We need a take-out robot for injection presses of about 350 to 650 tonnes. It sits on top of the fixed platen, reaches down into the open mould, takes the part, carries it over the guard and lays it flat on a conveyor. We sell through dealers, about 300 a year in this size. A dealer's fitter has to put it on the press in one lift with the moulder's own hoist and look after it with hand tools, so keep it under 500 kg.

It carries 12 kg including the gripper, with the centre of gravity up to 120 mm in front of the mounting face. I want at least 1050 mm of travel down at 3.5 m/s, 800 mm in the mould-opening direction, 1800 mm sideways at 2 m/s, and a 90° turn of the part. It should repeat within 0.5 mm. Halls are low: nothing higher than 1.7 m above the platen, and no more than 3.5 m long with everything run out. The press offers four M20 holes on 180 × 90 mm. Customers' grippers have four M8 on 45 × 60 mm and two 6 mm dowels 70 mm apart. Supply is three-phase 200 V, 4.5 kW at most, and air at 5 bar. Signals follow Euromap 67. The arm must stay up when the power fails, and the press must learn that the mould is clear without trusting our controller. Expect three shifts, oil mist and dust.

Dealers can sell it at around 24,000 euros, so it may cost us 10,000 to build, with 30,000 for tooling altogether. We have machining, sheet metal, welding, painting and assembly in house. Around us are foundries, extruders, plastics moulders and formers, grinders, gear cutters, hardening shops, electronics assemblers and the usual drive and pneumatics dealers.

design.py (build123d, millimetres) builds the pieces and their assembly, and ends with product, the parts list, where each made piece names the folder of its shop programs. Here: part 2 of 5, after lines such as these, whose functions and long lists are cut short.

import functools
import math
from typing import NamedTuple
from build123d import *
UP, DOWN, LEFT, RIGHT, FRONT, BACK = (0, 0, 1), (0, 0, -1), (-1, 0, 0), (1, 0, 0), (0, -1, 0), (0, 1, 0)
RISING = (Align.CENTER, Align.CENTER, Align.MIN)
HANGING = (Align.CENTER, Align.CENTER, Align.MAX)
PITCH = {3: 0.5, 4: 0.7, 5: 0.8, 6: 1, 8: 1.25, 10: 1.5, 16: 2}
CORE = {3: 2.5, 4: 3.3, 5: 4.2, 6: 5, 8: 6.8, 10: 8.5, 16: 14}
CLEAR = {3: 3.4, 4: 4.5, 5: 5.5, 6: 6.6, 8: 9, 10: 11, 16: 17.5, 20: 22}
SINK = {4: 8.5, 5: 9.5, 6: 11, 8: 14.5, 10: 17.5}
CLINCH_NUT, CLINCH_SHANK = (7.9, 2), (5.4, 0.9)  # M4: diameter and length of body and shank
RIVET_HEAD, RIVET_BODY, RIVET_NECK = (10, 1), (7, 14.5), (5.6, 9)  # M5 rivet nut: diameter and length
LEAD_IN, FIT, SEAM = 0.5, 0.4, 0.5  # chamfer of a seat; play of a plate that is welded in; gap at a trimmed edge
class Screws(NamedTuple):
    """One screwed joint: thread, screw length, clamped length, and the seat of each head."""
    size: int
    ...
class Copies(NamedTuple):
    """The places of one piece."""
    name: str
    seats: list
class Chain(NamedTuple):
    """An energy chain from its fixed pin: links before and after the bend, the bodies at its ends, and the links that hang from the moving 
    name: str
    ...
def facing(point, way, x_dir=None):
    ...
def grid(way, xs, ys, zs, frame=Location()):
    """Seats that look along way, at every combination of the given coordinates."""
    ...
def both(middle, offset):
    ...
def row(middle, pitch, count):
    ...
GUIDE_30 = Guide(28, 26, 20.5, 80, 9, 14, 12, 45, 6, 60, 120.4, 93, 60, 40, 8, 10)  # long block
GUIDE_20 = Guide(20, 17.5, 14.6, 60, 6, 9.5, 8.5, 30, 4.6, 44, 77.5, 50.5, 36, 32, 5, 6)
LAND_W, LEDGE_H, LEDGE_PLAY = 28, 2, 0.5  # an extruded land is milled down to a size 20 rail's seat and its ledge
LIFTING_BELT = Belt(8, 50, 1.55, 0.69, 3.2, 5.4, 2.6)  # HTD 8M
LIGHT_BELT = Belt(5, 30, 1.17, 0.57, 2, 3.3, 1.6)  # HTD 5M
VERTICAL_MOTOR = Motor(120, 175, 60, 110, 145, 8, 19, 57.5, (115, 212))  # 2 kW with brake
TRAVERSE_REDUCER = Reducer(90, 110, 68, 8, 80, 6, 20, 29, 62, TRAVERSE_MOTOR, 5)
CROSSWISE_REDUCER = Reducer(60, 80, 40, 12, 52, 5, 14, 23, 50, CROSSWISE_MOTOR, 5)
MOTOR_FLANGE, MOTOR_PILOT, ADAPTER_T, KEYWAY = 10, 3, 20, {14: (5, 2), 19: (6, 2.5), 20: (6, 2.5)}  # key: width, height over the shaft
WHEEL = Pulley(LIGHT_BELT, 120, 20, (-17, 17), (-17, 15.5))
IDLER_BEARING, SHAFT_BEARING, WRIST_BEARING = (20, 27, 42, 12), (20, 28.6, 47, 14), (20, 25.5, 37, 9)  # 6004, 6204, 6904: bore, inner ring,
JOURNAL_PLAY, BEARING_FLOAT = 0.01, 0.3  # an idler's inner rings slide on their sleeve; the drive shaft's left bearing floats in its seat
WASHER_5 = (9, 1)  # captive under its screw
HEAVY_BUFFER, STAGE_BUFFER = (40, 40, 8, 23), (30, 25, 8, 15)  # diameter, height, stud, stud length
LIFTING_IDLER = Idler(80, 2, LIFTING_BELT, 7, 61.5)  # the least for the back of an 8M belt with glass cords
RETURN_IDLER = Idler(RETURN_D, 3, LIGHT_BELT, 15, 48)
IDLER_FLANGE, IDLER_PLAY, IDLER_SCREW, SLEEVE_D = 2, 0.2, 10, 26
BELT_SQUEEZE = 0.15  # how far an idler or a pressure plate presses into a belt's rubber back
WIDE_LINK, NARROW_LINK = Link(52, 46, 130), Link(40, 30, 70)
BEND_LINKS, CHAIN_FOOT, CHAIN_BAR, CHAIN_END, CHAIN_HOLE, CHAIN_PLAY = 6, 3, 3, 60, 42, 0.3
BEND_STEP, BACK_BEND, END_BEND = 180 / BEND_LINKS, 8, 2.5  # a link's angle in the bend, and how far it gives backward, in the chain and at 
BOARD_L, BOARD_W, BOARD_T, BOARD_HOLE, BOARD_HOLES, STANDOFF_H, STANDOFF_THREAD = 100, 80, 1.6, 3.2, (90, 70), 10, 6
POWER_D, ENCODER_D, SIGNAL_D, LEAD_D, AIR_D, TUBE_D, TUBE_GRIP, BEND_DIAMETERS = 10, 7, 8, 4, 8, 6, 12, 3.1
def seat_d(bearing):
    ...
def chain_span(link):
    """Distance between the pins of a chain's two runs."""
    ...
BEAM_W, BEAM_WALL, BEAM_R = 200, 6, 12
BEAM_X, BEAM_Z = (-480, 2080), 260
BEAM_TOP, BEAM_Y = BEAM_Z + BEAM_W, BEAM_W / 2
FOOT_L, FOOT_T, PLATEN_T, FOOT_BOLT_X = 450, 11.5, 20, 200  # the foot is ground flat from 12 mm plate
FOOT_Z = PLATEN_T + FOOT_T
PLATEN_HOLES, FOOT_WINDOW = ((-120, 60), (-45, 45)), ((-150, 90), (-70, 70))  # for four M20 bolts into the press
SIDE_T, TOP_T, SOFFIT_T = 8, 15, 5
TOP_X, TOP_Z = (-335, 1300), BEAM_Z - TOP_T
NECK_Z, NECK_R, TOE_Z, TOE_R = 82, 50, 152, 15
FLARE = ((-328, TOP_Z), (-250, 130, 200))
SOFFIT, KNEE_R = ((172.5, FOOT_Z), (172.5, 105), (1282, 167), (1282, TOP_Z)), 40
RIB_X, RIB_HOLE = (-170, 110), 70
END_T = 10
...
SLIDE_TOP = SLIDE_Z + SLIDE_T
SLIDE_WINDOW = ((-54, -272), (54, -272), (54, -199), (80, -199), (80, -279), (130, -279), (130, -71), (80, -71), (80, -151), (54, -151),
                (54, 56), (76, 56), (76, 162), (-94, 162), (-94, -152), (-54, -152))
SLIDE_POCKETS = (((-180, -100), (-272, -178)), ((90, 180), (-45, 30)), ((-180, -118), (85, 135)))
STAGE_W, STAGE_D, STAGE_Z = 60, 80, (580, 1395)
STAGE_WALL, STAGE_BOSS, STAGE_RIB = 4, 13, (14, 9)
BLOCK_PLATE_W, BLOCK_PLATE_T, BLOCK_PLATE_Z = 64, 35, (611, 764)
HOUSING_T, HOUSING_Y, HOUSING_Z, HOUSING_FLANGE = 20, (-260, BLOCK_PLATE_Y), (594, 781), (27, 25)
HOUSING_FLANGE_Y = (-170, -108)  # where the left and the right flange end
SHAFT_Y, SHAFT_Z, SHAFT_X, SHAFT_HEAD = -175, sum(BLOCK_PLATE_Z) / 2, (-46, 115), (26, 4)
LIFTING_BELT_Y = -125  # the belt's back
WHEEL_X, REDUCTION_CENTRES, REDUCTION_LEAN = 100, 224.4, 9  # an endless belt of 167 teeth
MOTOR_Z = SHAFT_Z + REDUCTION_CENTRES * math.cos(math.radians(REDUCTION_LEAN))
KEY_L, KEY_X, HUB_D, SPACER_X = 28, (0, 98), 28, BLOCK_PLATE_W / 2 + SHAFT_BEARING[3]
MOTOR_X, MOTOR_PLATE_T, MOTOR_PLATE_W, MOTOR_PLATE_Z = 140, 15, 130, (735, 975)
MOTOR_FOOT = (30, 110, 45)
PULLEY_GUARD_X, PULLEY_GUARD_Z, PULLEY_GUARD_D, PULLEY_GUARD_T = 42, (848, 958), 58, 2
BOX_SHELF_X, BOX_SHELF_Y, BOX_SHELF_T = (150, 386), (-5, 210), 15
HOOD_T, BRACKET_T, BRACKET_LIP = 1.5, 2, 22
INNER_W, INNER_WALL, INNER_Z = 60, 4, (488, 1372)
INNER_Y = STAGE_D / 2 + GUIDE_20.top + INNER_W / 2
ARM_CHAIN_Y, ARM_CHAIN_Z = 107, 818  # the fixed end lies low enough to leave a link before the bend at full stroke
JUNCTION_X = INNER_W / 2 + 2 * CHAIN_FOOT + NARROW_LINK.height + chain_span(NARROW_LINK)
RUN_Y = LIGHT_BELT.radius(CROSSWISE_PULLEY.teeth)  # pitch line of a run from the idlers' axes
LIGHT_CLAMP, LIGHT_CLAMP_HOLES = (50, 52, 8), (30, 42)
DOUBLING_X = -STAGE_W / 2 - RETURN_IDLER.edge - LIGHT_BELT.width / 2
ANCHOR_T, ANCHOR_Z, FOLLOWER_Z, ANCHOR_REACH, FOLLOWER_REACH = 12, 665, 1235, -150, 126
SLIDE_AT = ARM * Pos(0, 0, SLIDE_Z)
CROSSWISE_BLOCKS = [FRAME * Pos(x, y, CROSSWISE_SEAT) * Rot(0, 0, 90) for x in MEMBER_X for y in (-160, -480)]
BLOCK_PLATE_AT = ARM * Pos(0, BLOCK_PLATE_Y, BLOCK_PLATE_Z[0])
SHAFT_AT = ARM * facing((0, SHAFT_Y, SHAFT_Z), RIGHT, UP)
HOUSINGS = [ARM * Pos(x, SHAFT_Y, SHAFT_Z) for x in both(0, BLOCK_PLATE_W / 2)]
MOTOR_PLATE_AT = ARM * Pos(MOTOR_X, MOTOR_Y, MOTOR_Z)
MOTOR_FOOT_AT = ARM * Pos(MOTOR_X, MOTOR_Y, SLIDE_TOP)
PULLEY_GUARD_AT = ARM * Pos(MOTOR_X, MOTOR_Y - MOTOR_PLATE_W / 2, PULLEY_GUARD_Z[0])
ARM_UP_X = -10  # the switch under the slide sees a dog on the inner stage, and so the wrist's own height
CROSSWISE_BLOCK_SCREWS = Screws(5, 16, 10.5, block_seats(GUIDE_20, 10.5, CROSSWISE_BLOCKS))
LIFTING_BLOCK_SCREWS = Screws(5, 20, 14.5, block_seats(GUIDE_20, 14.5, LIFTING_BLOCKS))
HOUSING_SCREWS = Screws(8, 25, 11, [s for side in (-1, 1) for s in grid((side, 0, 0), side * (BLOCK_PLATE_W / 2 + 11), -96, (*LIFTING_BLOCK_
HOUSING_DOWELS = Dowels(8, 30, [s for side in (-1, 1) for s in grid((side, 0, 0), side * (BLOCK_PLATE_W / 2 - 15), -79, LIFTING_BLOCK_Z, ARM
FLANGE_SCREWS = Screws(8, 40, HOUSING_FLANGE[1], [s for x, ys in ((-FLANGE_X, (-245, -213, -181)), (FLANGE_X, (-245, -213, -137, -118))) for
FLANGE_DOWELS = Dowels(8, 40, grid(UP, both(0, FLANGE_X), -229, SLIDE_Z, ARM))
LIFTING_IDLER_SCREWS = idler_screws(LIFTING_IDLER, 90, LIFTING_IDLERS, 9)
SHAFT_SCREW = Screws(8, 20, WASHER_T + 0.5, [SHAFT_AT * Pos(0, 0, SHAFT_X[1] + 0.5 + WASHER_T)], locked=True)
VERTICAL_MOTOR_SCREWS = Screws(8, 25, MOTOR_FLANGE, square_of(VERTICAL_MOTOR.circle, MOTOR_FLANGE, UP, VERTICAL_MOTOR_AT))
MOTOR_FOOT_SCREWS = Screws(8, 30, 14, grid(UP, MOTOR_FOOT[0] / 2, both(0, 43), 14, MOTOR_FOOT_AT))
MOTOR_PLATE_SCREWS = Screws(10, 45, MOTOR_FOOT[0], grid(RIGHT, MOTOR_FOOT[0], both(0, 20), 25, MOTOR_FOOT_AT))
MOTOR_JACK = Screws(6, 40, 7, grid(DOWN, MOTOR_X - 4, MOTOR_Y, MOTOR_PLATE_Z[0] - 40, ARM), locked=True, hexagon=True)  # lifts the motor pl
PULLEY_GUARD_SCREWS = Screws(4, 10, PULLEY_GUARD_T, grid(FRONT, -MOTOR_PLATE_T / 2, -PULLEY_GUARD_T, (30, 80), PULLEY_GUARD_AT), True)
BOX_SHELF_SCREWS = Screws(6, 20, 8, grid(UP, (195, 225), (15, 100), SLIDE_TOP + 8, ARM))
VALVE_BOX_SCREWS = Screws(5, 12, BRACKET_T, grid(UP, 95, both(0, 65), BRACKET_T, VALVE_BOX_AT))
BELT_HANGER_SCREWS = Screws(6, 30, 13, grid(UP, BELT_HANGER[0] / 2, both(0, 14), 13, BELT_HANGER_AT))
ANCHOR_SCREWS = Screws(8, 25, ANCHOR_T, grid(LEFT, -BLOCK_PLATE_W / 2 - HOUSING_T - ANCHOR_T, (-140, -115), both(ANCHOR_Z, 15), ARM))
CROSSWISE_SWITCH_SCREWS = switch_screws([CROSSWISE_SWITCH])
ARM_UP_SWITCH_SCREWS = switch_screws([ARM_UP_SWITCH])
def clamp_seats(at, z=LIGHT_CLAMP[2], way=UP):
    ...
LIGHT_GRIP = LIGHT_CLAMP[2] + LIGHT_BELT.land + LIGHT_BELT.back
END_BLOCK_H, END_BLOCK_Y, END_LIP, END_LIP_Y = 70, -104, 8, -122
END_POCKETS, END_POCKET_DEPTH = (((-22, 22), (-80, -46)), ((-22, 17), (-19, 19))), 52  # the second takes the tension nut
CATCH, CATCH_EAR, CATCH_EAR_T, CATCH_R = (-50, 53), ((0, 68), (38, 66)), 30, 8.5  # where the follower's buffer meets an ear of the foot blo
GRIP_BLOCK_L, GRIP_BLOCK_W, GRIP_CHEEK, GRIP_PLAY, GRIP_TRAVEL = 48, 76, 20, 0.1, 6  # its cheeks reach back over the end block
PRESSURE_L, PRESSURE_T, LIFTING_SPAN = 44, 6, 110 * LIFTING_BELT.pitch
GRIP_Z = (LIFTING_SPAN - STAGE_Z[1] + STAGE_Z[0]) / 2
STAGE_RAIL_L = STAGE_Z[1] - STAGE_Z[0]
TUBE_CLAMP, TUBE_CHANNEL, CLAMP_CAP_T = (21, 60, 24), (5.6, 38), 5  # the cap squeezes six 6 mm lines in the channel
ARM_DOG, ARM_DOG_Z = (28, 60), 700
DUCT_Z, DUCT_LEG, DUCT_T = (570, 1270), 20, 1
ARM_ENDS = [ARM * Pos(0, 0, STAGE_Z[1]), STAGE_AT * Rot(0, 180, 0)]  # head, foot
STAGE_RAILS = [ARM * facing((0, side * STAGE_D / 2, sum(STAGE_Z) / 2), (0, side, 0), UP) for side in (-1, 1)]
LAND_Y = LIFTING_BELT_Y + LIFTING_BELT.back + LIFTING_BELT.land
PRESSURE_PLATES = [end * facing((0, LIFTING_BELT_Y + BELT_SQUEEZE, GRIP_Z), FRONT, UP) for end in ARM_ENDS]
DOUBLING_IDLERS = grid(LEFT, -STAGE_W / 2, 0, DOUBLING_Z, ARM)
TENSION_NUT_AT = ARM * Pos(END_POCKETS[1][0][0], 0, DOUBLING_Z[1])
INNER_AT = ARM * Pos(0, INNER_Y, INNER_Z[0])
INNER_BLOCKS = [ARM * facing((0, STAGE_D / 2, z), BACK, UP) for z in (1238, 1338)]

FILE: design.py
FOLLOWER_AT = ARM * Pos(DOUBLING_X, RUN_Y + LIGHT_BELT.back, FOLLOWER_Z)
FOLLOWER_CLAMP_AT = ARM * facing((DOUBLING_X, RUN_Y - LIGHT_BELT.land, FOLLOWER_Z), FRONT, UP)
DUCT_AT = ARM * Pos(INNER_W / 2, INNER_Y, DUCT_Z[0])
TUBE_CLAMP_AT = ARM * Pos(INNER_W / 2, INNER_Y, 1288)
CLAMP_CAP_AT = TUBE_CLAMP_AT * facing((TUBE_CLAMP[0], 0, 0), RIGHT, BACK)
ARM_DOG_AT = ARM * facing((ARM_UP_X, INNER_Y + INNER_W / 2, ARM_DOG_Z), BACK, LEFT)

STAGE_RAIL_SCREWS = Screws(5, 16, 9, rail_seats(GUIDE_20, STAGE_RAIL_L, STAGE_RAILS))
ARM_END_SCREWS = Screws(6, 50, 35, [s for end in ARM_ENDS for s in grid(UP, both(0, (STAGE_W - STAGE_BOSS) / 2 - 1), both(0, (STAGE_D - STAGE_BOSS) / 2 - 1), 35, end)])
STAGE_BUFFERS = Screws(*STAGE_BUFFER[2:], 0, [end * facing((0, -88, 0), DOWN) for end in ARM_ENDS])
CATCH_BUFFER = Screws(*STAGE_BUFFER[2:], 0, [ARM * facing((*CATCH, FOLLOWER_Z - LIGHT_CLAMP[0] / 2), DOWN)])
# The draw screws only set the belt's tension; the grip screws then clamp the block and carry the load
LIFTING_DRAW_SCREWS = Screws(6, 30, END_BLOCK_H - GRIP_Z - GRIP_BLOCK_L / 2, [s for end in ARM_ENDS for s in grid(UP, both(0, 18), END_BLOCK_Y - 8, END_BLOCK_H, end)], locked=True)
GRIP_SCREWS = Screws(6, 20, (GRIP_BLOCK_W - STAGE_W) / 2, [s for end in ARM_ENDS for side in (-1, 1) for s in grid((side, 0, 0), side * GRIP_BLOCK_W / 2, END_BLOCK_Y + 11, both(GRIP_Z, 13), end)], locked=True)
PRESSURE_SCREWS = Screws(5, 20, PRESSURE_T + LAND_Y - LIFTING_BELT_Y - BELT_SQUEEZE,  # they pass close beside the belt and keep it in line
                         [s for at in PRESSURE_PLATES for s in grid(UP, both(0, 12), both(0, LIFTING_BELT.width / 2 + 3), PRESSURE_T, at)], locked=True)
DOUBLING_IDLER_SCREWS = idler_screws(RETURN_IDLER, 70, DOUBLING_IDLERS)
JACK_SCREW = Screws(6, 35, 0, grid(UP, 28, 0, END_BLOCK_H / 2 - END_POCKET_DEPTH + 35, TENSION_NUT_AT), locked=True, hexagon=True)
INNER_BLOCK_SCREWS = Screws(5, 10, INNER_WALL + WASHER_5[1], block_seats(GUIDE_20, INNER_WALL + WASHER_5[1], INNER_BLOCKS))
FOLLOWER_SCREWS = Screws(5, 30, ANCHOR_T, grid(LEFT, -INNER_W / 2 - RIVET_HEAD[1] - ANCHOR_T, both(INNER_Y + 2, 14), (FOLLOWER_Z + 3, FOLLOWER_Z + 41), ARM), locked=True)
FOLLOWER_CLAMP_SCREWS = Screws(4, 20, LIGHT_GRIP, clamp_seats(FOLLOWER_CLAMP_AT), locked=True)
DUCT_SCREWS = Screws(4, 8, DUCT_T, grid(BACK, -DUCT_LEG / 2, INNER_W / 2 + DUCT_T, row(310, 190, 4), DUCT_AT), True)
TUBE_CLAMP_SCREWS = Screws(4, 30, TUBE_CLAMP[0] + CLAMP_CAP_T, grid(UP, both(0, 23.5), 0, CLAMP_CAP_T, CLAMP_CAP_AT))
ARM_DOG_SCREWS = Screws(4, 12, DOG_T, grid(UP, 0, both(0, 22), DOG_T, ARM_DOG_AT), True)

# ---------------------------------------------------------------- Wrist
WRIST_W, WRIST_HEAD_Y, WRIST_HEAD_T = 70, (10, 130), 30
SPIGOT_L, SPIGOT_PLAY = 45, 1  # it enters any stock tube, and its screws draw it against the left and the rear wall
CHEEK_T, CHEEK_Y, CHEEK_STEP, CHEEK_R = 11, (8, 112), 232, 50
PIVOT_Y, PIVOT_Z, PIVOT_D, CRANK = 75, 180, 20, 45  # the crank pin lies CRANK ahead of and above the pivot
TOOL_FACE, TOOL_PLATE, TOOL_DROP, TOOL_SEAT = 87, (92, 80, 12), 10, 35
HUB_R, FORK_R, FORK_W, SHIM_T, PIN_D = 18, 12, 22, 1, 12
SHIM = (PIVOT_D + 0.1, 28, SHIM_T)  # DIN 988
CYLINDER_Z, CYLINDER_D, CYLINDER_L, CYLINDER_BORE, CYLINDER_ROOM, ROD_D = 440, 68, 178, 63, (-146, -36), 20
PIVOT_PRESS, FITTING_THREAD, FITTING_L, FLOW_CONTROL_L = 0.04, 5, 19, 30
MANIFOLD, TOOL_DOWELS, TOOL_DOWEL_D = (18, 56, 34), 70, 6

WRIST_HEAD_AT = ARM * Pos(0, INNER_Y, INNER_Z[0])
PIVOT = ARM * Pos(0, PIVOT_Y, PIVOT_Z)
CHEEKS = [PIVOT * Pos(x, 0, 0) for x in both(0, WRIST_W / 2)]
TOOL_PLATE_AT = PIVOT * facing((0, -TOOL_FACE, -TOOL_DROP), FRONT, RIGHT)
CRANK_PIN = PIVOT * Pos(0, -CRANK, CRANK)
CYLINDER_AT = ARM * Pos(0, PIVOT_Y - CRANK, CYLINDER_Z)
MANIFOLD_AT = ARM * Pos(WRIST_W / 2 + CHEEK_T, 78, 432)
SPLITTER_AT = ARM * facing((-WRIST_W / 2 - CHEEK_T, 20, 362), LEFT, FRONT)
SPLITTER = (20, 36, 14)
FLOW_CONTROLS = grid(BACK, 0, CYLINDER_D / 2, (-27, 22 - CYLINDER_L), CYLINDER_AT)
TOOL_PORTS = [seat for way, z in ((UP, MANIFOLD[2] / 2), (DOWN, -MANIFOLD[2] / 2)) for seat in grid(way, MANIFOLD[0] / 2, row(0, 19, 3), z, MANIFOLD_AT)]  # two vacuum lines and the chuck's air

SPIGOT_SCREWS = Screws(6, 16, INNER_WALL, [INNER_AT * facing(Vector(way) * INNER_W / 2 + (0, 0, z), way) for way in (LEFT, BACK) for z in (12, 34)], True, True)
CHEEK_SCREWS = Screws(6, 20, 5, [ARM * facing((side * (WRIST_W / 2 + 5), y, INNER_Z[0] - WRIST_HEAD_T / 2), (side, 0, 0)) for side in (-1, 1) for y in row(60, 36, 3)])
TOOL_PLATE_SCREWS = Screws(6, 20, 5.5, grid(UP, both(0, 18), (-16, 16), 5.5 - TOOL_PLATE[2], TOOL_PLATE_AT))
TOOL_HOLES = Screws(8, TOOL_PLATE[2], 0, grid(UP, both(0, 22.5), both(0, 30), 0, TOOL_PLATE_AT))  # for the user's tool
WRIST_STOPS = Screws(6, 10, 0, [seat for x in both(0, (WRIST_W + CHEEK_T) / 2) for seat in (PIVOT * facing((x, -CHEEK_R, 24), FRONT, UP), PIVOT * facing((x, 24, -CHEEK_R), DOWN, BACK))])
CRANK_LOCK = Screws(5, 10, 0, [PIVOT * facing(((FORK_W + WRIST_W) / 4, TOOL_PLATE[2] - TOOL_FACE, CRANK), FRONT)])  # set screws that bear on the two pins
CYLINDER_LOCK = Screws(5, 10, 0, [ARM * facing(((WRIST_W + CHEEK_T) / 2, CHEEK_Y[0], CYLINDER_Z), FRONT)])
SET_SCREWS = Copies("Set screw, thread lock", [at * facing((x, -PIN_D / 2 - CRANK_LOCK.length, 0), FRONT) for at, x in ((CRANK_PIN, (FORK_W + WRIST_W) / 4), (CYLINDER_AT, (WRIST_W + CHEEK_T) / 2))])
MANIFOLD_SCREWS = Screws(4, 25, MANIFOLD[0], grid(RIGHT, MANIFOLD[0], both(0, 9.5), 0, MANIFOLD_AT))
SPLITTER_SCREWS = Screws(4, 10, EAR_T, ear_seats(SPLITTER[1], SPLITTER_AT))

# ---------------------------------------------------------------- Energy chains
TRAVERSE_CHAIN_Y, CROSSWISE_CHAIN_X = 287, 346
TRAVERSE_CHAIN_Z = FRAME_Z + CHAIN_ARM_T + CHAIN_FOOT + WIDE_LINK.height / 2 - chain_span(WIDE_LINK)
CROSSWISE_CHAIN_Z = SLIDE_TOP + BOX_SHELF_T + BRACKET_T + CHAIN_FOOT + WIDE_LINK.height / 2 - chain_span(WIDE_LINK)
TRAVERSE_CHAIN = Chain("Traverse chain", WIDE_LINK, facing((967, TRAVERSE_CHAIN_Y, TRAVERSE_CHAIN_Z), UP, RIGHT), 4, 20, "base", "carriage")
CROSSWISE_CHAIN = Chain("Crosswise chain", WIDE_LINK, facing((CROSSWISE_CHAIN_X, -806, CROSSWISE_CHAIN_Z), UP, FRONT), 1, 10, "carriage", "slide")
ARM_CHAIN = Chain("Arm chain", NARROW_LINK, ARM * facing((JUNCTION_X - CHAIN_FOOT - NARROW_LINK.height / 2, ARM_CHAIN_Y, ARM_CHAIN_Z), LEFT, UP), 16, 2, "slide", "inner stage", 7)
CHAINS = (TRAVERSE_CHAIN, CROSSWISE_CHAIN, ARM_CHAIN)
TRAY_Z = TRAVERSE_CHAIN_Z - WIDE_LINK.height / 2 - CHAIN_FOOT - TRAY_T
TRAYS = [Pos(x, BEAM_W, TRAY_Z) for x in row(sum(TRAY_X) / 2, TRAY_L, 2)]
CROSSWISE_FOOT = CROSSWISE_CHAIN_Z - WIDE_LINK.height / 2 - FRAME_Z
ENTRY_AT, ENTRY = facing((BOX_X[1], TRAVERSE_CHAIN_Y, TRAVERSE_CHAIN_Z), RIGHT, BACK), (170, 44, 14)
TRAVERSE_LANES = list(zip(row(0, 10, 11), (POWER_D, ENCODER_D, POWER_D, ENCODER_D, SIGNAL_D, AIR_D, LEAD_D, LEAD_D, LEAD_D, ENCODER_D, POWER_D)))
CROSSWISE_LANES = row(0, 12, 5)
ENTRY_SCREWS = Screws(4, 20, ENTRY[2], grid(UP, both(0, ENTRY[0] / 2 - 8), 0, ENTRY[2], ENTRY_AT))


def chain_bends(chain, rolled=0):
    """The angle at each link's first pin when the chain has rolled on by so many links."""
    first = chain.lead + rolled
    return [BEND_STEP if first <= k < first + BEND_LINKS else 0 for k in range(chain.lead + BEND_LINKS - 1 + chain.tail)]


def chain_places(chain):
    """The place of each link, and last that of the moving end bracket."""
    places, at = [], chain.frame
    for angle in chain_bends(chain):
        places.append(at * Rot(0, -angle, 0))
        at = places[-1] * Pos(chain.link.pitch, 0, 0)
    return [*places, at]


def chain_seats(link, at, end, side):
    """Seats in the foot of a chain's fixed (-1) or moving (1) end, on its outer (-1) or inner (1) side."""
    return grid((0, 0, -side), end * CHAIN_HOLE, both(0, link.width / 2 - 22), side * (link.height / 2 - CHAIN_BAR), at)


TRAVERSE_CHAIN_BOLTS = Screws(5, 16, 6 + TRAY_T, chain_seats(WIDE_LINK, TRAVERSE_CHAIN.frame, -1, -1))
TRAVERSE_CHAIN_SCREWS = Screws(5, 12, 6, chain_seats(WIDE_LINK, chain_places(TRAVERSE_CHAIN)[-1], 1, 1))
CROSSWISE_CHAIN_BOLTS = Screws(5, 20, 3 + CROSSWISE_FOOT + SHELF_TRAY_T, chain_seats(WIDE_LINK, CROSSWISE_CHAIN.frame, -1, -1))
CROSSWISE_CHAIN_SCREWS = Screws(5, 20, 6 + BRACKET_T, chain_seats(WIDE_LINK, chain_places(CROSSWISE_CHAIN)[-1], 1, 1))
ARM_CHAIN_BOLTS = Screws(5, 16, 6 + BRACKET_T, chain_seats(NARROW_LINK, ARM_CHAIN.frame, -1, -1))
ARM_CHAIN_SCREWS = Screws(5, 20, CHAIN_BAR + CHAIN_FOOT - RIVET_HEAD[1], chain_seats(NARROW_LINK, chain_places(ARM_CHAIN)[-1], 1, -1))
RIVET_NUTS = Copies("Rivet nut", [seat * Pos(0, 0, -joint.grip - RIVET_HEAD[1]) for joint in (FOLLOWER_SCREWS, ARM_CHAIN_SCREWS) for seat in joint.seats])


# ================================================================ Features
CUT = Mode.SUBTRACT


def outline(*corners):
    """A polygon; a third number rounds that corner."""
    with BuildSketch() as face:
        Polygon(*[corner[:2] for corner in corners], align=None)
        for u, v, *radius in corners:
            if any(radius):
                fillet(face.vertices().sort_by_distance((u, v))[0], radius[0])
    return face.sketch


def oblong(u, v, radius=0):
    """A rectangle between two pairs of coordinates."""
    return outline((u[0], v[0], radius), (u[1], v[0], radius), (u[1], v[1], radius), (u[0], v[1], radius))


def folded(points, thickness, radii=None):
    """The section of a sheet whose middle runs through the points; inside radius one thickness unless given."""
    ways = [(Vector(b) - Vector(a)).normalized() for a, b in zip(points, points[1:])]
    sides = {1: [], -1: []}
    for point, before, after, radius in zip(points, ways[:1] + ways, ways + ways[-1:], [0, *(radii or [thickness] * (len(ways) - 1)), 0]):
        mitre = Vector(0, 0, thickness / 2).cross(before + after) / (1 + before.dot(after))
        for side, corners in sides.items():
            corner = Vector(point) + mitre * side
            corners.append((corner.X, corner.Y, radius and radius + thickness * (side * before.cross(after).Z < 0)))
    return outline(*sides[-1], *reversed(sides[1]))


def prism(face, axis, span, mode=Mode.ADD):
    """Extrudes a sketch between two coordinates: drawn in (y, z) for axis X, in (x, z) for Y, in (x, y) for Z."""
    plane = {"X": Plane.YZ.offset(min(span)), "Y": Plane.XZ.offset(-max(span)), "Z": Plane.XY.offset(min(span))}[axis]
    extrude(plane * face, amount=max(span) - min(span), dir=plane.z_dir, mode=mode)


def block(x, y, z, mode=Mode.ADD):
    with Locations((min(x), min(y), min(z))):
        Box(max(x) - min(x), max(y) - min(y), max(z) - min(z), align=Align.MIN, mode=mode)


def rod(d, z, mode=Mode.ADD, at=Location()):
    with Locations(at * Pos(0, 0, min(z))):
        Cylinder(d / 2, max(z) - min(z), align=RISING, mode=mode)


def turned(*profile):
    """Revolves a half section of (radius, z) points about z."""
    revolve(Plane.XZ * outline(*profile), Axis.Z)


def within(at, joint):
    """The seats of a joint, as the piece that stands at this place sees them."""
    return [at.inverse() * seat for seat in joint.seats]


def bore(seats, d, start, end):
    """Round holes from start to end below each seat."""
    with Locations(*[seat * Pos(0, 0, -start) for seat in seats]):
        Cylinder(d / 2, end - start, align=HANGING, mode=CUT)


def seat_bore(seat, d, depth):
    """A bore with a lead-in chamfer."""
    bore([seat], d, 0, depth)
    with Locations(seat):
        Cone(d / 2, d / 2 + LEAD_IN, LEAD_IN, align=HANGING, mode=CUT)


def clear(at, *joints, sunk=0):
    """Clearance holes, counterbored so deep if sunk is given."""
    for joint in joints:
        bore(within(at, joint), CLEAR[joint.size], -1, joint.grip + 1)
        if sunk:
            bore(within(at, joint), SINK[joint.size], -sunk, 0)


def tap(at, *joints, through=0):
    """Tapped holes: two pitches of thread and two of tap drill past the screw's tip, or through a wall so thick."""
    for joint in joints:
        depth = joint.grip + through + 0.5 if through else joint.length + 2 * PITCH[joint.size]
        bore(within(at, joint), joint.size, joint.grip - 0.5, depth)
        if not through:
            bore(within(at, joint), CORE[joint.size], depth, depth + 2 * PITCH[joint.size])


def ream(at, dowels, d):
    """Holes for dowel pins, right through the wall."""
    bore(within(at, dowels), d, -dowels.length - 20, 20)


def nut_holes(at, thickness, *joints):
    """Holes for clinch nuts."""
    for joint in joints:
        bore(within(at, joint), CLINCH_SHANK[0], joint.grip - 0.5, joint.grip + thickness + 0.5)


def slot(at, joint, way, travel=SLOT_TRAVEL):
    """Slots in place of clearance holes."""
    for seat in within(at, joint):
        plane = Plane(seat.position, x_dir=way, z_dir=Plane(seat).z_dir)
        with BuildSketch() as shape:
            SlotCenterToCenter(travel, CLEAR[joint.size])
        extrude(plane * shape.sketch, amount=joint.grip, dir=-plane.z_dir, mode=CUT)


def vents(plane, rows, depth):
    with BuildSketch() as slots:
        with GridLocations(1, VENT_PITCH, 1, rows):
            SlotOverall(*VENT)
    extrude(plane * slots.sketch, amount=depth, both=True, mode=CUT)


def groove_size(belt):
    return belt.root + 0.2, belt.depth + 0.2


def tooth_grooves(belt, count, length):
    """Grooves across z = 0 that take a belt's teeth."""
    width, depth = groove_size(belt)
    with GridLocations(belt.pitch, 1, count, 1):
        Box(width, length, depth, align=RISING, mode=CUT)


# ================================================================ Pedestal and beam: a weldment in S235
INSIDE_Y = both(0, BEAM_W / 2 - SIDE_T)


def make_platen_adapter():
    with BuildPart() as adapter:
        Box(FOOT_L, BEAM_W, PLATEN_T, align=RISING)
        bore(grid(UP, *PLATEN_HOLES, PLATEN_T), CLEAR[20], 0, PLATEN_T)
        tap(PLATEN_AT, FOOT_BOLTS, through=PLATEN_T)
        ream(PLATEN_AT, FOOT_DOWELS, FOOT_DOWELS.tight)
    return adapter.part


def make_foot():
    with BuildPart() as foot:
        Box(FOOT_L, BEAM_W, FOOT_T, align=RISING)
        prism(oblong(*FOOT_WINDOW, 20), "Z", (0, FOOT_T), CUT)
        clear(FOOT_AT, FOOT_BOLTS)
        ream(FOOT_AT, FOOT_DOWELS, FOOT_DOWELS.slip)
    return foot.part


def make_pedestal_front():
    with BuildPart() as side:
        prism(outline((-FOOT_L / 2, FOOT_Z), (FOOT_L / 2, FOOT_Z), (FOOT_L / 2, NECK_Z, NECK_R), (TOP_X[1], TOE_Z, TOE_R), (TOP_X[1], TOP_Z), *FLARE), "Y", both(0, SIDE_T / 2))
    return side.part


def make_pedestal_back():
    with BuildPart() as side:
        add(make_pedestal_front())
        tap(PEDESTAL_SIDES[1], AIR_PANEL_SCREWS, AIR_UNIT_SCREWS, through=SIDE_T)
    return side.part


def make_pedestal_top():
    with BuildPart() as top:
        block(TOP_X, both(0, BEAM_W / 2), (0, TOP_T))
    return top.part


def make_soffit():
    with BuildPart() as soffit:
        prism(folded(SOFFIT, SOFFIT_T, (KNEE_R, SOFFIT_T)), "Y", INSIDE_Y)
    return soffit.part


def make_pedestal_rib():
    height = TOP_Z - FOOT_Z
    with BuildPart() as rib:
        block(both(0, SIDE_T / 2), INSIDE_Y, (0, height))
        rod(RIB_HOLE, both(0, SIDE_T), CUT, facing((0, 0, height / 2), RIGHT))
    return rib.part


def make_beam():
    with BuildPart() as beam:
        with BuildSketch(Plane.YZ):
            RectangleRounded(BEAM_W, BEAM_W, BEAM_R)
            RectangleRounded(BEAM_W - 2 * BEAM_WALL, BEAM_W - 2 * BEAM_WALL, BEAM_R - BEAM_WALL, mode=CUT)
        extrude(amount=(BEAM_X[1] - BEAM_X[0]) / 2, both=True)
        tap(BEAM_AT, GUARD_SCREWS, TRAY_SCREWS, ZONE_CAM_SCREWS, through=BEAM_WALL)
        tap(BEAM_AT, ROOT_EYE, STOPPER_SCREWS, through=STOPPER_PAD_T + BEAM_WALL)
        clear(BEAM_AT, END_EYE._replace(grip=STOPPER_PAD_T + BEAM_WALL))
    return beam.part


def make_rail_pad():
    half = GUIDE_30.width / 2
    with BuildPart() as pad:
        block(both(0, TRAVERSE_RAIL_L / 2), (-half - PAD_LEDGE, half), (0, PAD_T + PAD_LIP))
        block(both(0, TRAVERSE_RAIL_L / 2), both(0, half), (PAD_T, PAD_T + PAD_LIP), CUT)
        tap(RAIL_PADS[1], TRAVERSE_RAIL_SCREWS, through=PAD_T)
    return pad.part


def make_rack_pad():
    """Its origin lies under the rack's back."""
    length, front = both(0, math.ceil(RACK_L / 2)), PAD_LEDGE - RACK_PAD_W
    with BuildPart() as pad:
        block(length, (front, PAD_LEDGE), (0, PAD_T + PAD_LIP))
        block(length, (front, 0), (PAD_T, PAD_T + PAD_LIP), CUT)
        tap(RACK_PAD_AT, RACK_SCREWS, through=PAD_T)
    return pad.part


def stopper_pad(k, eye):
    with BuildPart() as pad:
        block(STOPPER_PAD_X[k], STOPPER_PAD_Y, (0, STOPPER_PAD_T))
        tap(STOPPER_PADS[k], STOPPER_SCREWS, eye, through=STOPPER_PAD_T)
    return pad.part


def make_root_pad():
    return stopper_pad(0, ROOT_EYE)


def make_stopper_pad():
    return stopper_pad(1, END_EYE)


def make_end_plate():
    with BuildPart() as plate:
        prism(oblong(both(0, BEAM_W / 2), (0, BEAM_W), BEAM_R), "X", (-END_T, 0))
        tap(END_PLATE_AT, HANGER_SCREWS, through=END_T)
    return plate.part


def make_plug_plate():
    with BuildPart() as plate:
        prism(oblong(both(0, PLUG_PLATE / 2), both(0, PLUG_PLATE / 2), BEAM_R - BEAM_WALL), "X", (-PLUG_PLATE_IN, PLUG_PLATE_T))
        tap(BEAM_END, CAP_SCREWS)
    return plate.part


def cup(mouth, depth, draft, corners):
    """A block that narrows along +z from its mouth, a rectangle with these corner radii, by the draft."""
    (u0, u1), (v0, v1) = mouth
    rims = []
    for z in (0, depth):
        lean = z * math.tan(math.radians(draft))
        points = ((u0 + lean, v0 + lean), (u1 - lean, v0 + lean), (u1 - lean, v1 - lean), (u0 + lean, v1 - lean))
        rims.append(Pos(0, 0, z) * outline(*[(*point, radius) for point, radius in zip(points, corners)]).face())
    return Solid.make_loft([rim.outer_wire() for rim in rims], ruled=True)


def leaning_end(width, length, height, draft, lean, corner):
    """A body that narrows along +z by the draft to an end with round corners; the end leans back as it goes down from y = 0."""
    rise, slope = math.tan(math.radians(draft)), math.tan(math.radians(lean))
    plans = []
    for y in height:
        tip = length + y * slope
        plan = outline((-width / 2, 0), (width / 2, 0), (width / 2 - tip * rise, tip, corner), (-width / 2 + tip * rise, tip, corner))
        plans.append((Plane.XZ.offset(-y) * plan).face().outer_wire())
    return Solid.make_loft(plans, ruled=True)


def drafted_cap(width, length, height, draft, lean, corner, edge, both_sides):
    """The leaning end, drafted on top (and underneath), with rounded edges."""
    rise = length * math.tan(math.radians(draft))
    with BuildPart() as cap:
        add(leaning_end(width, length, (height[0] - 1, height[1] + 1), draft, lean, corner))
        prism(outline((height[0], 0), (height[1], 0), (height[1] - 2 * rise, 2 * length), (height[0] + 2 * rise * both_sides, 2 * length)), "X", both(0, width), Mode.INTERSECT)
        lids = cap.faces().sort_by(Axis.Y)
        fillet([e for face in [lids[-1], lids[0]][:1 + both_sides] for e in face.edges() if e.center().Z > LEAD_IN], edge)
    return cap.part


def beam_cap_body(inset=0):
    """The cap's outside, or what lies so far within it; it opens toward -x."""
    half = PLUG_PLATE / 2 + PLUG_PLATE_T * math.tan(math.radians(CAP_DRAFT)) + CAP_WALL - inset
    length = CAP_TIP - BEAM_X[1] - BEAM_W / 2 * math.tan(math.radians(CAP_LEAN)) - inset
    return facing((0, 0, 0), RIGHT, BACK) * drafted_cap(2 * half, length, both(0, half), CAP_DRAFT, CAP_LEAN, CAP_R - inset, CAP_EDGE + CAP_WALL - inset, True)


def make_beam_cap():
    with BuildPart() as cap:
        add(beam_cap_body())
        add(beam_cap_body(CAP_WALL), mode=CUT)
        split(bisect_by=Plane.YZ.offset(SEAM), keep=Keep.TOP)
        clear(BEAM_END, CAP_SCREWS)
    return cap.part


def make_rail_guard():
    with BuildPart() as guard:
        prism(folded([(y, z - GUARD[0][1]) for y, z in GUARD], GUARD_T), "X", both(0, GUARD_L / 2))
        clear(GUARDS[0], GUARD_SCREWS)
    return guard.part


def make_chain_tray():
    middle, width = TRAY_T / 2, TRAY_Y - BEAM_W
    with BuildPart() as tray:
        prism(folded(((middle, TRAY_FLANGE - TRAY_Z), (middle, middle), (width - middle, middle), (width - middle, TRAY_LIP)), TRAY_T), "X", both(0, TRAY_L / 2))
        clear(TRAYS[1], TRAY_SCREWS, TRAVERSE_CHAIN_BOLTS)
    return tray.part


def make_zone_cam():
    """Stands off from the beam to let the rear ball blocks pass."""
    with BuildPart() as cam:
        prism(folded([(y, z - ZONE_CAM[0][1]) for y, z in ZONE_CAM], ZONE_T), "X", both(0, (ZONE_X[1] - ZONE_X[0]) / 2))
        clear(ZONE_CAM_AT, ZONE_CAM_SCREWS)
    return cam.part


def make_dog():
    with BuildPart() as dog:
        prism(oblong(both(0, DOG_L / 2), (-10, DOG_H - 10), 5), "Z", (0, DOG_T))
        clear(CROSSWISE_DOGS[0], CROSSWISE_DOG_SCREWS)
    return dog.part


def make_stopper():
    with BuildPart() as stopper:
        Box(*STOPPER, align=RISING)
        clear(STOPPERS[0], STOPPER_SCREWS, sunk=STOPPER[2])
    return stopper.part


def make_air_panel():
    with BuildPart() as panel:
        prism(folded(((BOX_T / 2, AIR_PANEL_Z[1] - AIR_PANEL_Z[0]), (BOX_T / 2, BOX_T / 2), (AIR_PANEL_D, BOX_T / 2)), BOX_T), "X", (0, AIR_PANEL_X[1] - AIR_PANEL_X[0]))
        clear(AIR_PANEL_AT, AIR_PANEL_SCREWS, AIR_UNIT_SCREWS)
    return panel.part


# ================================================================ Control box
def cable_window(at):
    """The opening behind the cable entry."""
    middle = (at.inverse() * ENTRY_AT).position
    prism(oblong(both(middle.Y, ENTRY[0] / 2 - 18), both(middle.Z, ENTRY[1] / 2 - 6), 8), "X", both(0, PANEL_T), CUT)

def make_box_wrap():
    middle, door = BOX_T / 2, BOX_T / 2 - BOX_W
    with BuildPart() as wrap:
        prism(folded(((door, BOX_LIP), (door, middle), (-middle, middle), (-middle, BOX_D - middle), (door, BOX_D - middle), (door, BOX_D - BOX_LIP)), BOX_T), "Z", (0, BOX_H))
        cable_window(BOX_AT)
        for at in BOX_SOCKETS:
            with Locations(BOX_AT.inverse() * at):
                Box(*SOCKET_CUT, 2 * BOX_T, mode=CUT)
        vents(Plane(BOX_AT.inverse() * FAN_AT), 7, BOX_T)
        bore([BOX_AT.inverse() * MAIN_SWITCH_AT], MAIN_SWITCH_D + 2, 0, BOX_T)
        bore([BOX_AT.inverse() * at * Pos(0, RESISTOR_GLAND[2], 0) for at in RESISTORS], RESISTOR_GLAND[0] + 1, 0, BOX_T)
        ream(BOX_AT, BOX_PILOTS, CLEAR[BOX_PILOTS.d])
        clear(BOX_AT, BOX_SCREWS, PANEL_SPACERS, FAN_SCREWS, BOND_SCREWS)
        nut_holes(BOX_AT, BOX_T, RESISTOR_SCREWS, BOX_SOCKET_SCREWS, MAIN_SWITCH_SCREWS, ENTRY_SCREWS)
    return wrap.part


def make_box_end():
    """Its lip and those of the wrap make a frame for the door's gasket."""
    middle, lip = BOX_T / 2, BOX_LIP + FIT
    with BuildPart() as end:
        prism(oblong((3 * BOX_T - BOX_W, -BOX_T), (BOX_T, BOX_D - BOX_T), BOX_T), "Z", (0, BOX_T))
        prism(folded(((-BOX_T, middle), (middle - BOX_W, middle), (middle - BOX_W, BOX_END_LIP)), BOX_T), "Y", (lip, BOX_D - lip))
    return end.part


def make_box_door():
    middle, relief = BOX_T / 2, 3 * BOX_T
    pan = lambda width: folded(((DOOR_D, middle), (middle, middle), (middle, width - middle), (DOOR_D, width - middle)), BOX_T)
    with BuildPart() as door:
        prism(pan(BOX_D), "Z", (relief, BOX_H - relief))
        prism(pan(BOX_H), "Y", (relief, BOX_D - relief))
        for y in row(BOX_D / 2, 100, 3):
            vents(Plane((0, y, DOOR_VENT_Z), x_dir=BACK, z_dir=RIGHT), 5, BOX_T)
        with Locations(DOOR_AT.inverse() * LATCH_AT):
            Box(*LATCH_CUT, 2 * BOX_T, mode=CUT)
        clear(DOOR_AT, FILTER_SCREWS, BOND_SCREWS)
        nut_holes(DOOR_AT, BOX_T, LATCH_SCREWS)
    return door.part


def make_hanger_bar():
    with BuildPart() as bar:
        block((0, HANGER_T), (0, HANGER_Y[1] - HANGER_Y[0]), both(0, HANGER_H / 2))
        clear(HANGERS[0], HANGER_SCREWS, sunk=HANGER_T)
        tap(HANGERS[0], BOX_SCREWS, PANEL_SPACERS)
        ream(HANGERS[1], BOX_PILOTS, BOX_PILOTS.tight)
    return bar.part


def make_mounting_panel():
    with BuildPart() as panel:
        prism(oblong((0, PANEL_Y[1] - PANEL_Y[0]), (0, PANEL_Z[1] - PANEL_Z[0]), 5), "X", (0, PANEL_T))
        cable_window(PANEL_AT)
        clear(PANEL_AT, PANEL_SCREWS, EARTH_SCREWS)
        tap(PANEL_AT, MODULE_SCREWS, PRESS_STANDOFFS, through=PANEL_T)
    return panel.part


def bare_board():
    with BuildPart() as board:
        Box(BOARD_L, BOARD_W, BOARD_T, align=RISING)
        bore(board_seats(BOARD_T, Location()), BOARD_HOLE, 0, BOARD_T)
    return board.part


def make_press_board():
    return bare_board()


def make_io_board():
    return bare_board()


# ================================================================ Idlers
def idler_bearings(idler):
    """Where the two bearings begin, along the sleeve."""
    return idler.edge - IDLER_FLANGE - 1, idler.sleeve - IDLER_PLAY - IDLER_BEARING[3]


def idler_roller(idler):
    (first, second), seat, width = idler_bearings(idler), seat_d(IDLER_BEARING) / 2, IDLER_BEARING[3]
    tread, rim, far = idler.d / 2, idler.d / 2 + idler.rim, idler.edge + idler.belt.width + 1
    top = max(far + IDLER_FLANGE, second + width)
    with BuildPart() as roller:
        turned((seat + LEAD_IN, first), (rim, first), (rim, first + IDLER_FLANGE), (tread, first + IDLER_FLANGE), (tread, far), (rim, far), (rim, top),
               (seat + LEAD_IN, top), (seat, top - LEAD_IN), (seat, second), (seat - 2, second), (seat - 2, first + width), (seat, first + width), (seat, first + LEAD_IN))
    return roller.part


def idler_sleeve(idler):
    first, journal, hole = idler_bearings(idler)[0], (IDLER_BEARING[0] - JOURNAL_PLAY) / 2, CLEAR[IDLER_SCREW] / 2
    with BuildPart() as sleeve:
        turned((hole, 0), (SLEEVE_D / 2, 0), (SLEEVE_D / 2, first), (journal, first), (journal, idler.sleeve - LEAD_IN), (journal - LEAD_IN, idler.sleeve), (hole, idler.sleeve))
    return sleeve.part


def idler_spacer(idler):
    """It lies between the inner rings, as long as the roller's shoulder between the outer ones."""
    first, second = idler_bearings(idler)
    with BuildPart() as spacer:
        rod(SLEEVE_D, (first + IDLER_BEARING[3], second))
        rod(IDLER_BEARING[0] + 0.5, (0, idler.sleeve), CUT)
    return spacer.part


def make_lifting_roller():
    return idler_roller(LIFTING_IDLER)


def make_return_roller():
    return idler_roller(RETURN_IDLER)


def make_lifting_sleeve():
    return idler_sleeve(LIFTING_IDLER)


def make_return_sleeve():
    return idler_sleeve(RETURN_IDLER)


def make_lifting_spacer():
    return idler_spacer(LIFTING_IDLER)


def make_return_spacer():
    return idler_spacer(RETURN_IDLER)


# ================================================================ Traverse carriage and crosswise frame
def make_carriage_plate():
    near, far = [y - BEAM_Y for y in NOTCH_Y]
    drive = CARRIAGE_AT.inverse() * TRAVERSE_DRIVE_AT
    with BuildPart() as plate:
        block(both(0, FRAME_W / 2), [y - BEAM_Y for y in CARRIAGE_Y], (0, CARRIAGE_T))
        for side in (-1, 1):
            prism(oblong((side * NOTCH_X, side * FRAME_W), (near, far), 8), "Z", (0, CARRIAGE_T), CUT)
        seat_bore(drive, TRAVERSE_REDUCER.pilot, TRAVERSE_REDUCER.nose + 1)
        bore([drive], 40, 0, CARRIAGE_T)
        clear(CARRIAGE_AT, TRAVERSE_BLOCK_SCREWS, MEMBER_SCREWS, TRAVERSE_REDUCER_SCREWS, BUFFER_BLOCK_SCREWS, sunk=CARRIAGE_T)
        tap(CARRIAGE_AT, CHAIN_ARM_SCREWS, through=CARRIAGE_T)
        tap(CARRIAGE_AT, TRAVERSE_SWITCH_SCREWS)
        ream(CARRIAGE_AT, MEMBER_DOWELS, MEMBER_DOWELS.tight)
    return plate.part


def make_buffer_block():
    with BuildPart() as holder:
        Box(*BUFFER_BLOCK, align=HANGING)
        tap(BUFFER_BLOCKS[0], BUFFER_BLOCK_SCREWS, TRAVERSE_BUFFERS._replace(seats=TRAVERSE_BUFFERS.seats[:1]))
    return holder.part


def member_section():
    """A box with thick flanges, a rib inside each for the screws, and a land for the rail; 6063 extrusion."""
    side, rib = MEMBER_W / 2 - MEMBER_WALL, MEMBER_BOSS[0] / 2
    lower = [(-side, MEMBER_FLANGE, 2), (-rib, MEMBER_FLANGE, 2), (-rib, MEMBER_BOSS[1], 2), (rib, MEMBER_BOSS[1], 2), (rib, MEMBER_FLANGE, 2), (side, MEMBER_FLANGE, 2)]
    with BuildSketch() as section:
        add(oblong(both(0, MEMBER_W / 2), (0, MEMBER_H), 2))
        add(oblong(both(0, LAND_W / 2), (MEMBER_H, CROSSWISE_SEAT - FRAME_Z + LEDGE_H)))
        add(outline(*lower, *[(-u, MEMBER_H - v, radius) for u, v, radius in lower]), mode=CUT)
    return section.sketch


def side_member(at, inward, play):
    """The rail's seat and its ledge are milled; the left rail lies against its ledge, and the right one is aligned to it by the slide."""
    length, seat = (MEMBER_Y[0] - MEMBER_Y[1], 0), CROSSWISE_SEAT - FRAME_Z
    with BuildPart() as member:
        prism(member_section(), "Y", length)
        block((inward * (GUIDE_20.width / 2 + play), -inward * LAND_W), length, (seat, seat + LEDGE_H), CUT)
        block(both(0, LAND_W), (LAND_END - MEMBER_Y[1], 0), (MEMBER_H, seat + LEDGE_H), CUT)
        tap(at, MEMBER_SCREWS, through=MEMBER_BOSS[1])
        tap(at, CROSSWISE_RAIL_SCREWS, through=MEMBER_BOSS[1] + seat - MEMBER_H)
        tap(at, STOP_SCREWS, STAY_SCREWS, through=MEMBER_FLANGE)
        tap(at, TIE_SCREWS)
        ream(at, MEMBER_DOWELS, MEMBER_DOWELS.slip)
    return member.part


def make_left_member():
    with BuildPart() as member:
        add(side_member(MEMBERS[0], 1, 0))
        tap(MEMBERS[0], MOTOR_BASE_SCREWS, through=MEMBER_BOSS[1])
        tap(MEMBERS[0], DRAW_BLOCK_SCREWS, through=MEMBER_FLANGE)
    return member.part


def make_right_member():
    with BuildPart() as member:
        add(side_member(MEMBERS[1], -1, LEDGE_PLAY))
        tap(MEMBERS[1], SHELF_TRAY_SCREWS, through=MEMBER_BOSS[1])
        tap(MEMBERS[1], CROSSWISE_DOG_SCREWS, SKIRT_SCREWS, BLANKING_SCREW, through=MEMBER_WALL)
        tap(MEMBERS[1], SKIRT_END_SCREW)
    return member.part


def make_tip_tie():
    with BuildPart() as tie:
        prism(outline((-FRAME_W / 2, 0), (FRAME_W / 2, 0), (FRAME_W / 2, TIE_TOP - FRAME_Z, NOSE_EDGE), (-FRAME_W / 2, TIE_TOP - FRAME_Z, NOSE_EDGE)), "Y", (-TIE_T, 0))
        clear(TIE_AT, TIE_SCREWS, IDLER_SHELF_SCREWS, sunk=TIE_T)
        tap(TIE_AT, TIP_BUFFERS, through=TIE_T)
        tap(TIE_AT, NOSE_SCREWS)
    return tie.part


def nose_body(inset=0, below=0):
    """The nose's outside, or what lies so far within it; it opens toward +y and downward."""
    height = (NOSE_Z[0] - NOSE_Z[1] - below, -inset)
    return facing((0, 0, 0), FRONT, RIGHT) * drafted_cap(NOSE_W - 2 * inset, NOSE_Y[1] - NOSE_Y[0] - inset, height, NOSE_DRAFT, NOSE_LEAN, NOSE_CORNER - inset, NOSE_EDGE - inset, False)


def make_nose_cap():
    with BuildPart() as cap:
        add(nose_body())
        add(nose_body(NOSE_WALL, 1), mode=CUT)
        clear(NOSE_AT, NOSE_SCREWS)
    return cap.part


def cover_body(half, inset=0, below=COVER_ARCH):
    """The outside of the front (0) or rear (1) shell, or what lies so far within it, drawn on below its lower edge."""
    way = (FRONT, BACK)[half]
    mouth = ((COVER_X[0] - FRAME_X + inset, COVER_X[1] - FRAME_X - inset), (-below, COVER_Z[1] - COVER_Z[0] - inset))
    with BuildPart() as body:
        add(cup(mouth, abs(COVER_Y[half] - COVER_SEAM) - inset, COVER_DRAFT, (COVER_CORNER - inset, COVER_CORNER - inset, COVER_ARCH - inset, COVER_CORNER - inset)))
        fillet(body.faces().sort_by(Axis.Z)[-1].edges(), COVER_EDGE[half] - inset)
    upright = facing((0, 0, 0), FRONT, RIGHT) * body.part
    return upright if way == FRONT else upright.mirror(Plane.XZ)


def cover_shell(half):
    with BuildPart() as shell:
        add(cover_body(half))
        add(cover_body(half, COVER_WALL), mode=CUT)
        split(bisect_by=Plane.XY, keep=Keep.TOP)
        split(bisect_by=Plane((0, 0, 0), z_dir=(FRONT, BACK)[half]).offset(SEAM), keep=Keep.TOP)
        clear(COVER_AT, COVER_SCREWS)
    return shell.part


def make_front_cover():
    return cover_shell(0)


def make_rear_cover():
    return cover_shell(1)


def make_skirt():
    """Closes the drive cover below, on the side where it overhangs the frame."""
    origin, middle = SKIRT_AT.position, SKIRT_T / 2
    side, back, top = SKIRT_X - origin.X, MEMBER_Y[1] - origin.Y + SKIRT_T, COVER_Z[0] - SEAM - origin.Z
    notch, head = SKIRT_NOTCH[0] - origin.X, SKIRT_NOTCH[1] - origin.Z
    tip, (beside, behind, last) = SKIRT_TIP - origin.Z, [z - origin.Z for z in SKIRT_Z]
    bend = 3 * SKIRT_T
    with BuildPart() as skirt:
        prism(folded(((middle, -SKIRT_TAB), (middle, middle), (side - middle, middle), (side - middle, back - middle), (-MEMBER_W * 0.75, back - middle)), SKIRT_T, (SKIRT_T, SKIRT_T, SKIRT_R)), "Z", (tip, top))
        prism(outline((-1, 0), (side - bend, 0), (side - bend, tip), (notch, beside), (notch, head, 5), (-1, head)), "Y", (-SKIRT_TAB, SKIRT_T), CUT)
        block((-1, bend), (-SKIRT_TAB, bend), (0, head), CUT)
        prism(outline((bend, 0), (back, 0), (back, last), (back - SKIRT_R - bend, last), (SKIRT_RISE, behind, 40), (bend, tip)), "X", (-MEMBER_W, side), CUT)
        block((-MEMBER_W, 0), (0, back), (MEMBER_H, top), CUT)
        clear(SKIRT_AT, SKIRT_SCREWS, SKIRT_END_SCREW)
    return skirt.part


def make_cover_stay():
    with BuildPart() as stay:
        prism(folded(((STAY_T / 2, STAY_H), (STAY_T / 2, STAY_T / 2), (STAY_BASE, STAY_T / 2)), STAY_T), "X", both(0, STAY_W / 2))
        clear(STAYS[0], STAY_SCREWS)
        nut_holes(STAYS[0], STAY_T, COVER_SCREWS)
    return stay.part


def make_motor_base():
    drive = MOTOR_BASE_AT.inverse() * CROSSWISE_DRIVE_AT
    with BuildPart() as base:
        block([x - CROSSWISE_DRIVE[0] for x in MOTOR_BASE_X], both(0, MOTOR_BASE_L / 2), (0, MOTOR_BASE_T))
        seat_bore(drive, CROSSWISE_REDUCER.pilot, MOTOR_BASE_T)
        clear(MOTOR_BASE_AT, CROSSWISE_REDUCER_SCREWS)
        slot(MOTOR_BASE_AT, MOTOR_BASE_SCREWS, BACK)
        tap(MOTOR_BASE_AT, CROSSWISE_DRAW_SCREW._replace(length=CROSSWISE_DRAW_SCREW.length + SLOT_TRAVEL / 2))
    return base.part


def make_draw_block():
    with BuildPart() as draw:
        Box(*DRAW_BLOCK, align=RISING)
        clear(DRAW_BLOCK_AT, DRAW_BLOCK_SCREWS, CROSSWISE_DRAW_SCREW)
    return draw.part


def make_idler_shelf():
    with BuildPart() as shelf:
        Box(*IDLER_SHELF, align=(Align.CENTER, Align.MIN, Align.MAX))
        tap(IDLER_SHELVES[0], IDLER_SHELF_SCREWS, TIP_IDLER_SCREW)
    return shelf.part


def make_root_stop():
    with BuildPart() as stop:
        block(both(0, MEMBER_W / 2), (0, STOP_L), (0, STOP_H))
        clear(STOPS[0], STOP_SCREWS, sunk=STOP_H)
        tap(STOPS[0], ROOT_BUFFERS, through=STOP_L)
    return stop.part


def make_chain_shelf():
    with BuildPart() as shelf:
        prism(oblong((0, SHELF_TRAY_X[1] - SHELF_TRAY_X[0]), (0, SHELF_TRAY_Y[1] - SHELF_TRAY_Y[0]), 10), "Z", (0, SHELF_TRAY_T))
        clear(SHELF_TRAY_AT, SHELF_TRAY_SCREWS, CROSSWISE_CHAIN_BOLTS)
    return shelf.part


def make_chain_arm():
    with BuildPart() as arm:
        prism(oblong((0, CHAIN_ARM_X[1] - CHAIN_ARM_X[0]), (0, CHAIN_ARM_Y[1] - CHAIN_ARM_Y[0]), 8), "Z", (0, CHAIN_ARM_T))
        clear(CHAIN_ARM_AT, CHAIN_ARM_SCREWS)
        tap(CHAIN_ARM_AT, TRAVERSE_CHAIN_SCREWS, through=CHAIN_ARM_T)
    return arm.part


# ================================================================ Crosswise slide and vertical drive
def make_slide_plate():
    with BuildPart() as plate:
        block(both(0, SLIDE_W / 2), SLIDE_Y, (0, SLIDE_T))
        prism(outline(*[(x, y, SLIDE_R) for x, y in SLIDE_WINDOW]), "Z", (0, SLIDE_T), CUT)
        for x, y in SLIDE_POCKETS:
            prism(oblong(x, y, 2 * SLIDE_R), "Z", (0, SLIDE_T), CUT)
        for x, y, _ in ((SLIDE_AT.inverse() * at).position for at in CROSSWISE_BLOCKS):
            wall = x + GUIDE_20.block_w / 2 if x < 0 else x - GUIDE_20.block_w / 2 - LEDGE_PLAY
            prism(oblong((wall, 2 * x), both(y, BLOCK_SEAT_L / 2), 4.5), "Z", (0, LEDGE_H), CUT)
        clear(SLIDE_AT, CROSSWISE_BLOCK_SCREWS, BELT_HANGER_SCREWS, sunk=SLIDE_T)
        tap(SLIDE_AT, FLANGE_SCREWS, MOTOR_FOOT_SCREWS, MOTOR_JACK, BOX_SHELF_SCREWS, VALVE_BOX_SCREWS, through=SLIDE_T)
        tap(SLIDE_AT, CROSSWISE_SWITCH_SCREWS, ARM_UP_SWITCH_SCREWS)
        ream(SLIDE_AT, FLANGE_DOWELS, FLANGE_DOWELS.tight)
    return plate.part


def make_block_plate():
    with BuildPart() as plate:
        block(both(0, BLOCK_PLATE_W / 2), (-BLOCK_PLATE_T, 0), (0, BLOCK_PLATE_Z[1] - BLOCK_PLATE_Z[0]))
        clear(BLOCK_PLATE_AT, LIFTING_BLOCK_SCREWS, sunk=BLOCK_PLATE_T)
        tap(BLOCK_PLATE_AT, HOUSING_SCREWS)
        ream(BLOCK_PLATE_AT, HOUSING_DOWELS, HOUSING_DOWELS.tight)
    return plate.part


def housing(k, side, seat, depth):
    """A side of the vertical drive: a seat for a 6204 bearing, and a flange that stands on the slide."""
    y, z = [y - SHAFT_Y for y in HOUSING_Y], [z - SHAFT_Z for z in HOUSING_Z]
    inside, ledge = facing((0, 0, 0), (-side, 0, 0)), SLIDE_TOP - SHAFT_Z
    with BuildPart() as plate:
        prism(oblong(y, z, 5), "X", (0, side * HOUSING_T))
        block((side * HOUSING_T, side * (HOUSING_T + HOUSING_FLANGE[0])), (y[0], HOUSING_FLANGE_Y[k] - SHAFT_Y), (ledge, ledge + HOUSING_FLANGE[1]))
        seat_bore(inside, seat, depth)
        bore([inside], SHAFT_BEARING[2] - 7, 0, HOUSING_T)
        clear(HOUSINGS[k], HOUSING_SCREWS, sunk=HOUSING_T)
        clear(HOUSINGS[k], FLANGE_SCREWS)
        for dowels in (HOUSING_DOWELS, FLANGE_DOWELS):
            ream(HOUSINGS[k], dowels, dowels.slip)
    return plate.part


def make_left_housing():
    with BuildPart() as plate:
        add(housing(0, -1, SHAFT_BEARING[2], SHAFT_BEARING[3] + BEARING_FLOAT))
        clear(HOUSINGS[0], LIFTING_IDLER_SCREWS, sunk=HOUSING_T)
        tap(HOUSINGS[0], ANCHOR_SCREWS, through=HOUSING_T)
    return plate.part


def make_right_housing():
    with BuildPart() as plate:
        add(housing(1, 1, seat_d(SHAFT_BEARING), SHAFT_BEARING[3]))
        tap(HOUSINGS[1], LIFTING_IDLER_SCREWS, through=HOUSING_T)
        bore(within(HOUSINGS[1], LIFTING_IDLER_SCREWS), CORE[IDLER_SCREW], LIFTING_IDLER_SCREWS.grip, LIFTING_IDLER_SCREWS.grip + HOUSING_T + 5)
    return plate.part


def make_drive_shaft():
    journal, (start, end), (head, thick), (width, proud) = SHAFT_BEARING[0] / 2, SHAFT_X, SHAFT_HEAD, KEYWAY[SHAFT_BEARING[0]]
    with BuildPart() as shaft:
        turned((0, start - thick), (head / 2, start - thick), (head / 2, start), (journal, start), (journal, end - LEAD_IN), (journal - LEAD_IN, end), (0, end))
        with BuildSketch(Plane.YZ.offset(journal + proud - width)):  # for DIN 6885 keys
            with Locations(*[(0, z) for z in KEY_X]):
                SlotOverall(KEY_L, width, rotation=90)
        extrude(amount=width, mode=CUT)
        tap(SHAFT_AT, SHAFT_SCREW)
    return shaft.part


def make_hub_spacer():
    with BuildPart() as spacer:
        rod(HUB_D, (0, WHEEL_X + WHEEL.hub[0] - SPACER_X))
        rod(SHAFT_BEARING[0] + 0.5, (0, WHEEL_X), CUT)
    return spacer.part


def make_motor_plate():
    with BuildPart() as plate:
        block((-MOTOR_PLATE_T, 0), both(0, MOTOR_PLATE_W / 2), [z - MOTOR_Z for z in MOTOR_PLATE_Z])
        seat_bore(facing((0, 0, 0), RIGHT), VERTICAL_MOTOR.pilot, MOTOR_PLATE_T)
        tap(MOTOR_PLATE_AT, VERTICAL_MOTOR_SCREWS, MOTOR_PLATE_SCREWS, through=MOTOR_PLATE_T)
        tap(MOTOR_PLATE_AT, PULLEY_GUARD_SCREWS)
    return plate.part


def make_motor_foot():
    with BuildPart() as foot:
        Box(*MOTOR_FOOT, align=(Align.MIN, Align.CENTER, Align.MIN))
        clear(MOTOR_FOOT_AT, MOTOR_FOOT_SCREWS, sunk=MOTOR_FOOT[2])
        slot(MOTOR_FOOT_AT, MOTOR_PLATE_SCREWS, UP)
    return foot.part


def make_pulley_guard():
    middle, end = PULLEY_GUARD_T / 2, PULLEY_GUARD_X - MOTOR_X
    with BuildPart() as guard:
        prism(folded(((0, -middle), (end + middle, -middle), (end + middle, PULLEY_GUARD_D)), PULLEY_GUARD_T, (6,)), "Z", (0, PULLEY_GUARD_Z[1] - PULLEY_GUARD_Z[0]))
        clear(PULLEY_GUARD_AT, PULLEY_GUARD_SCREWS)
    return guard.part
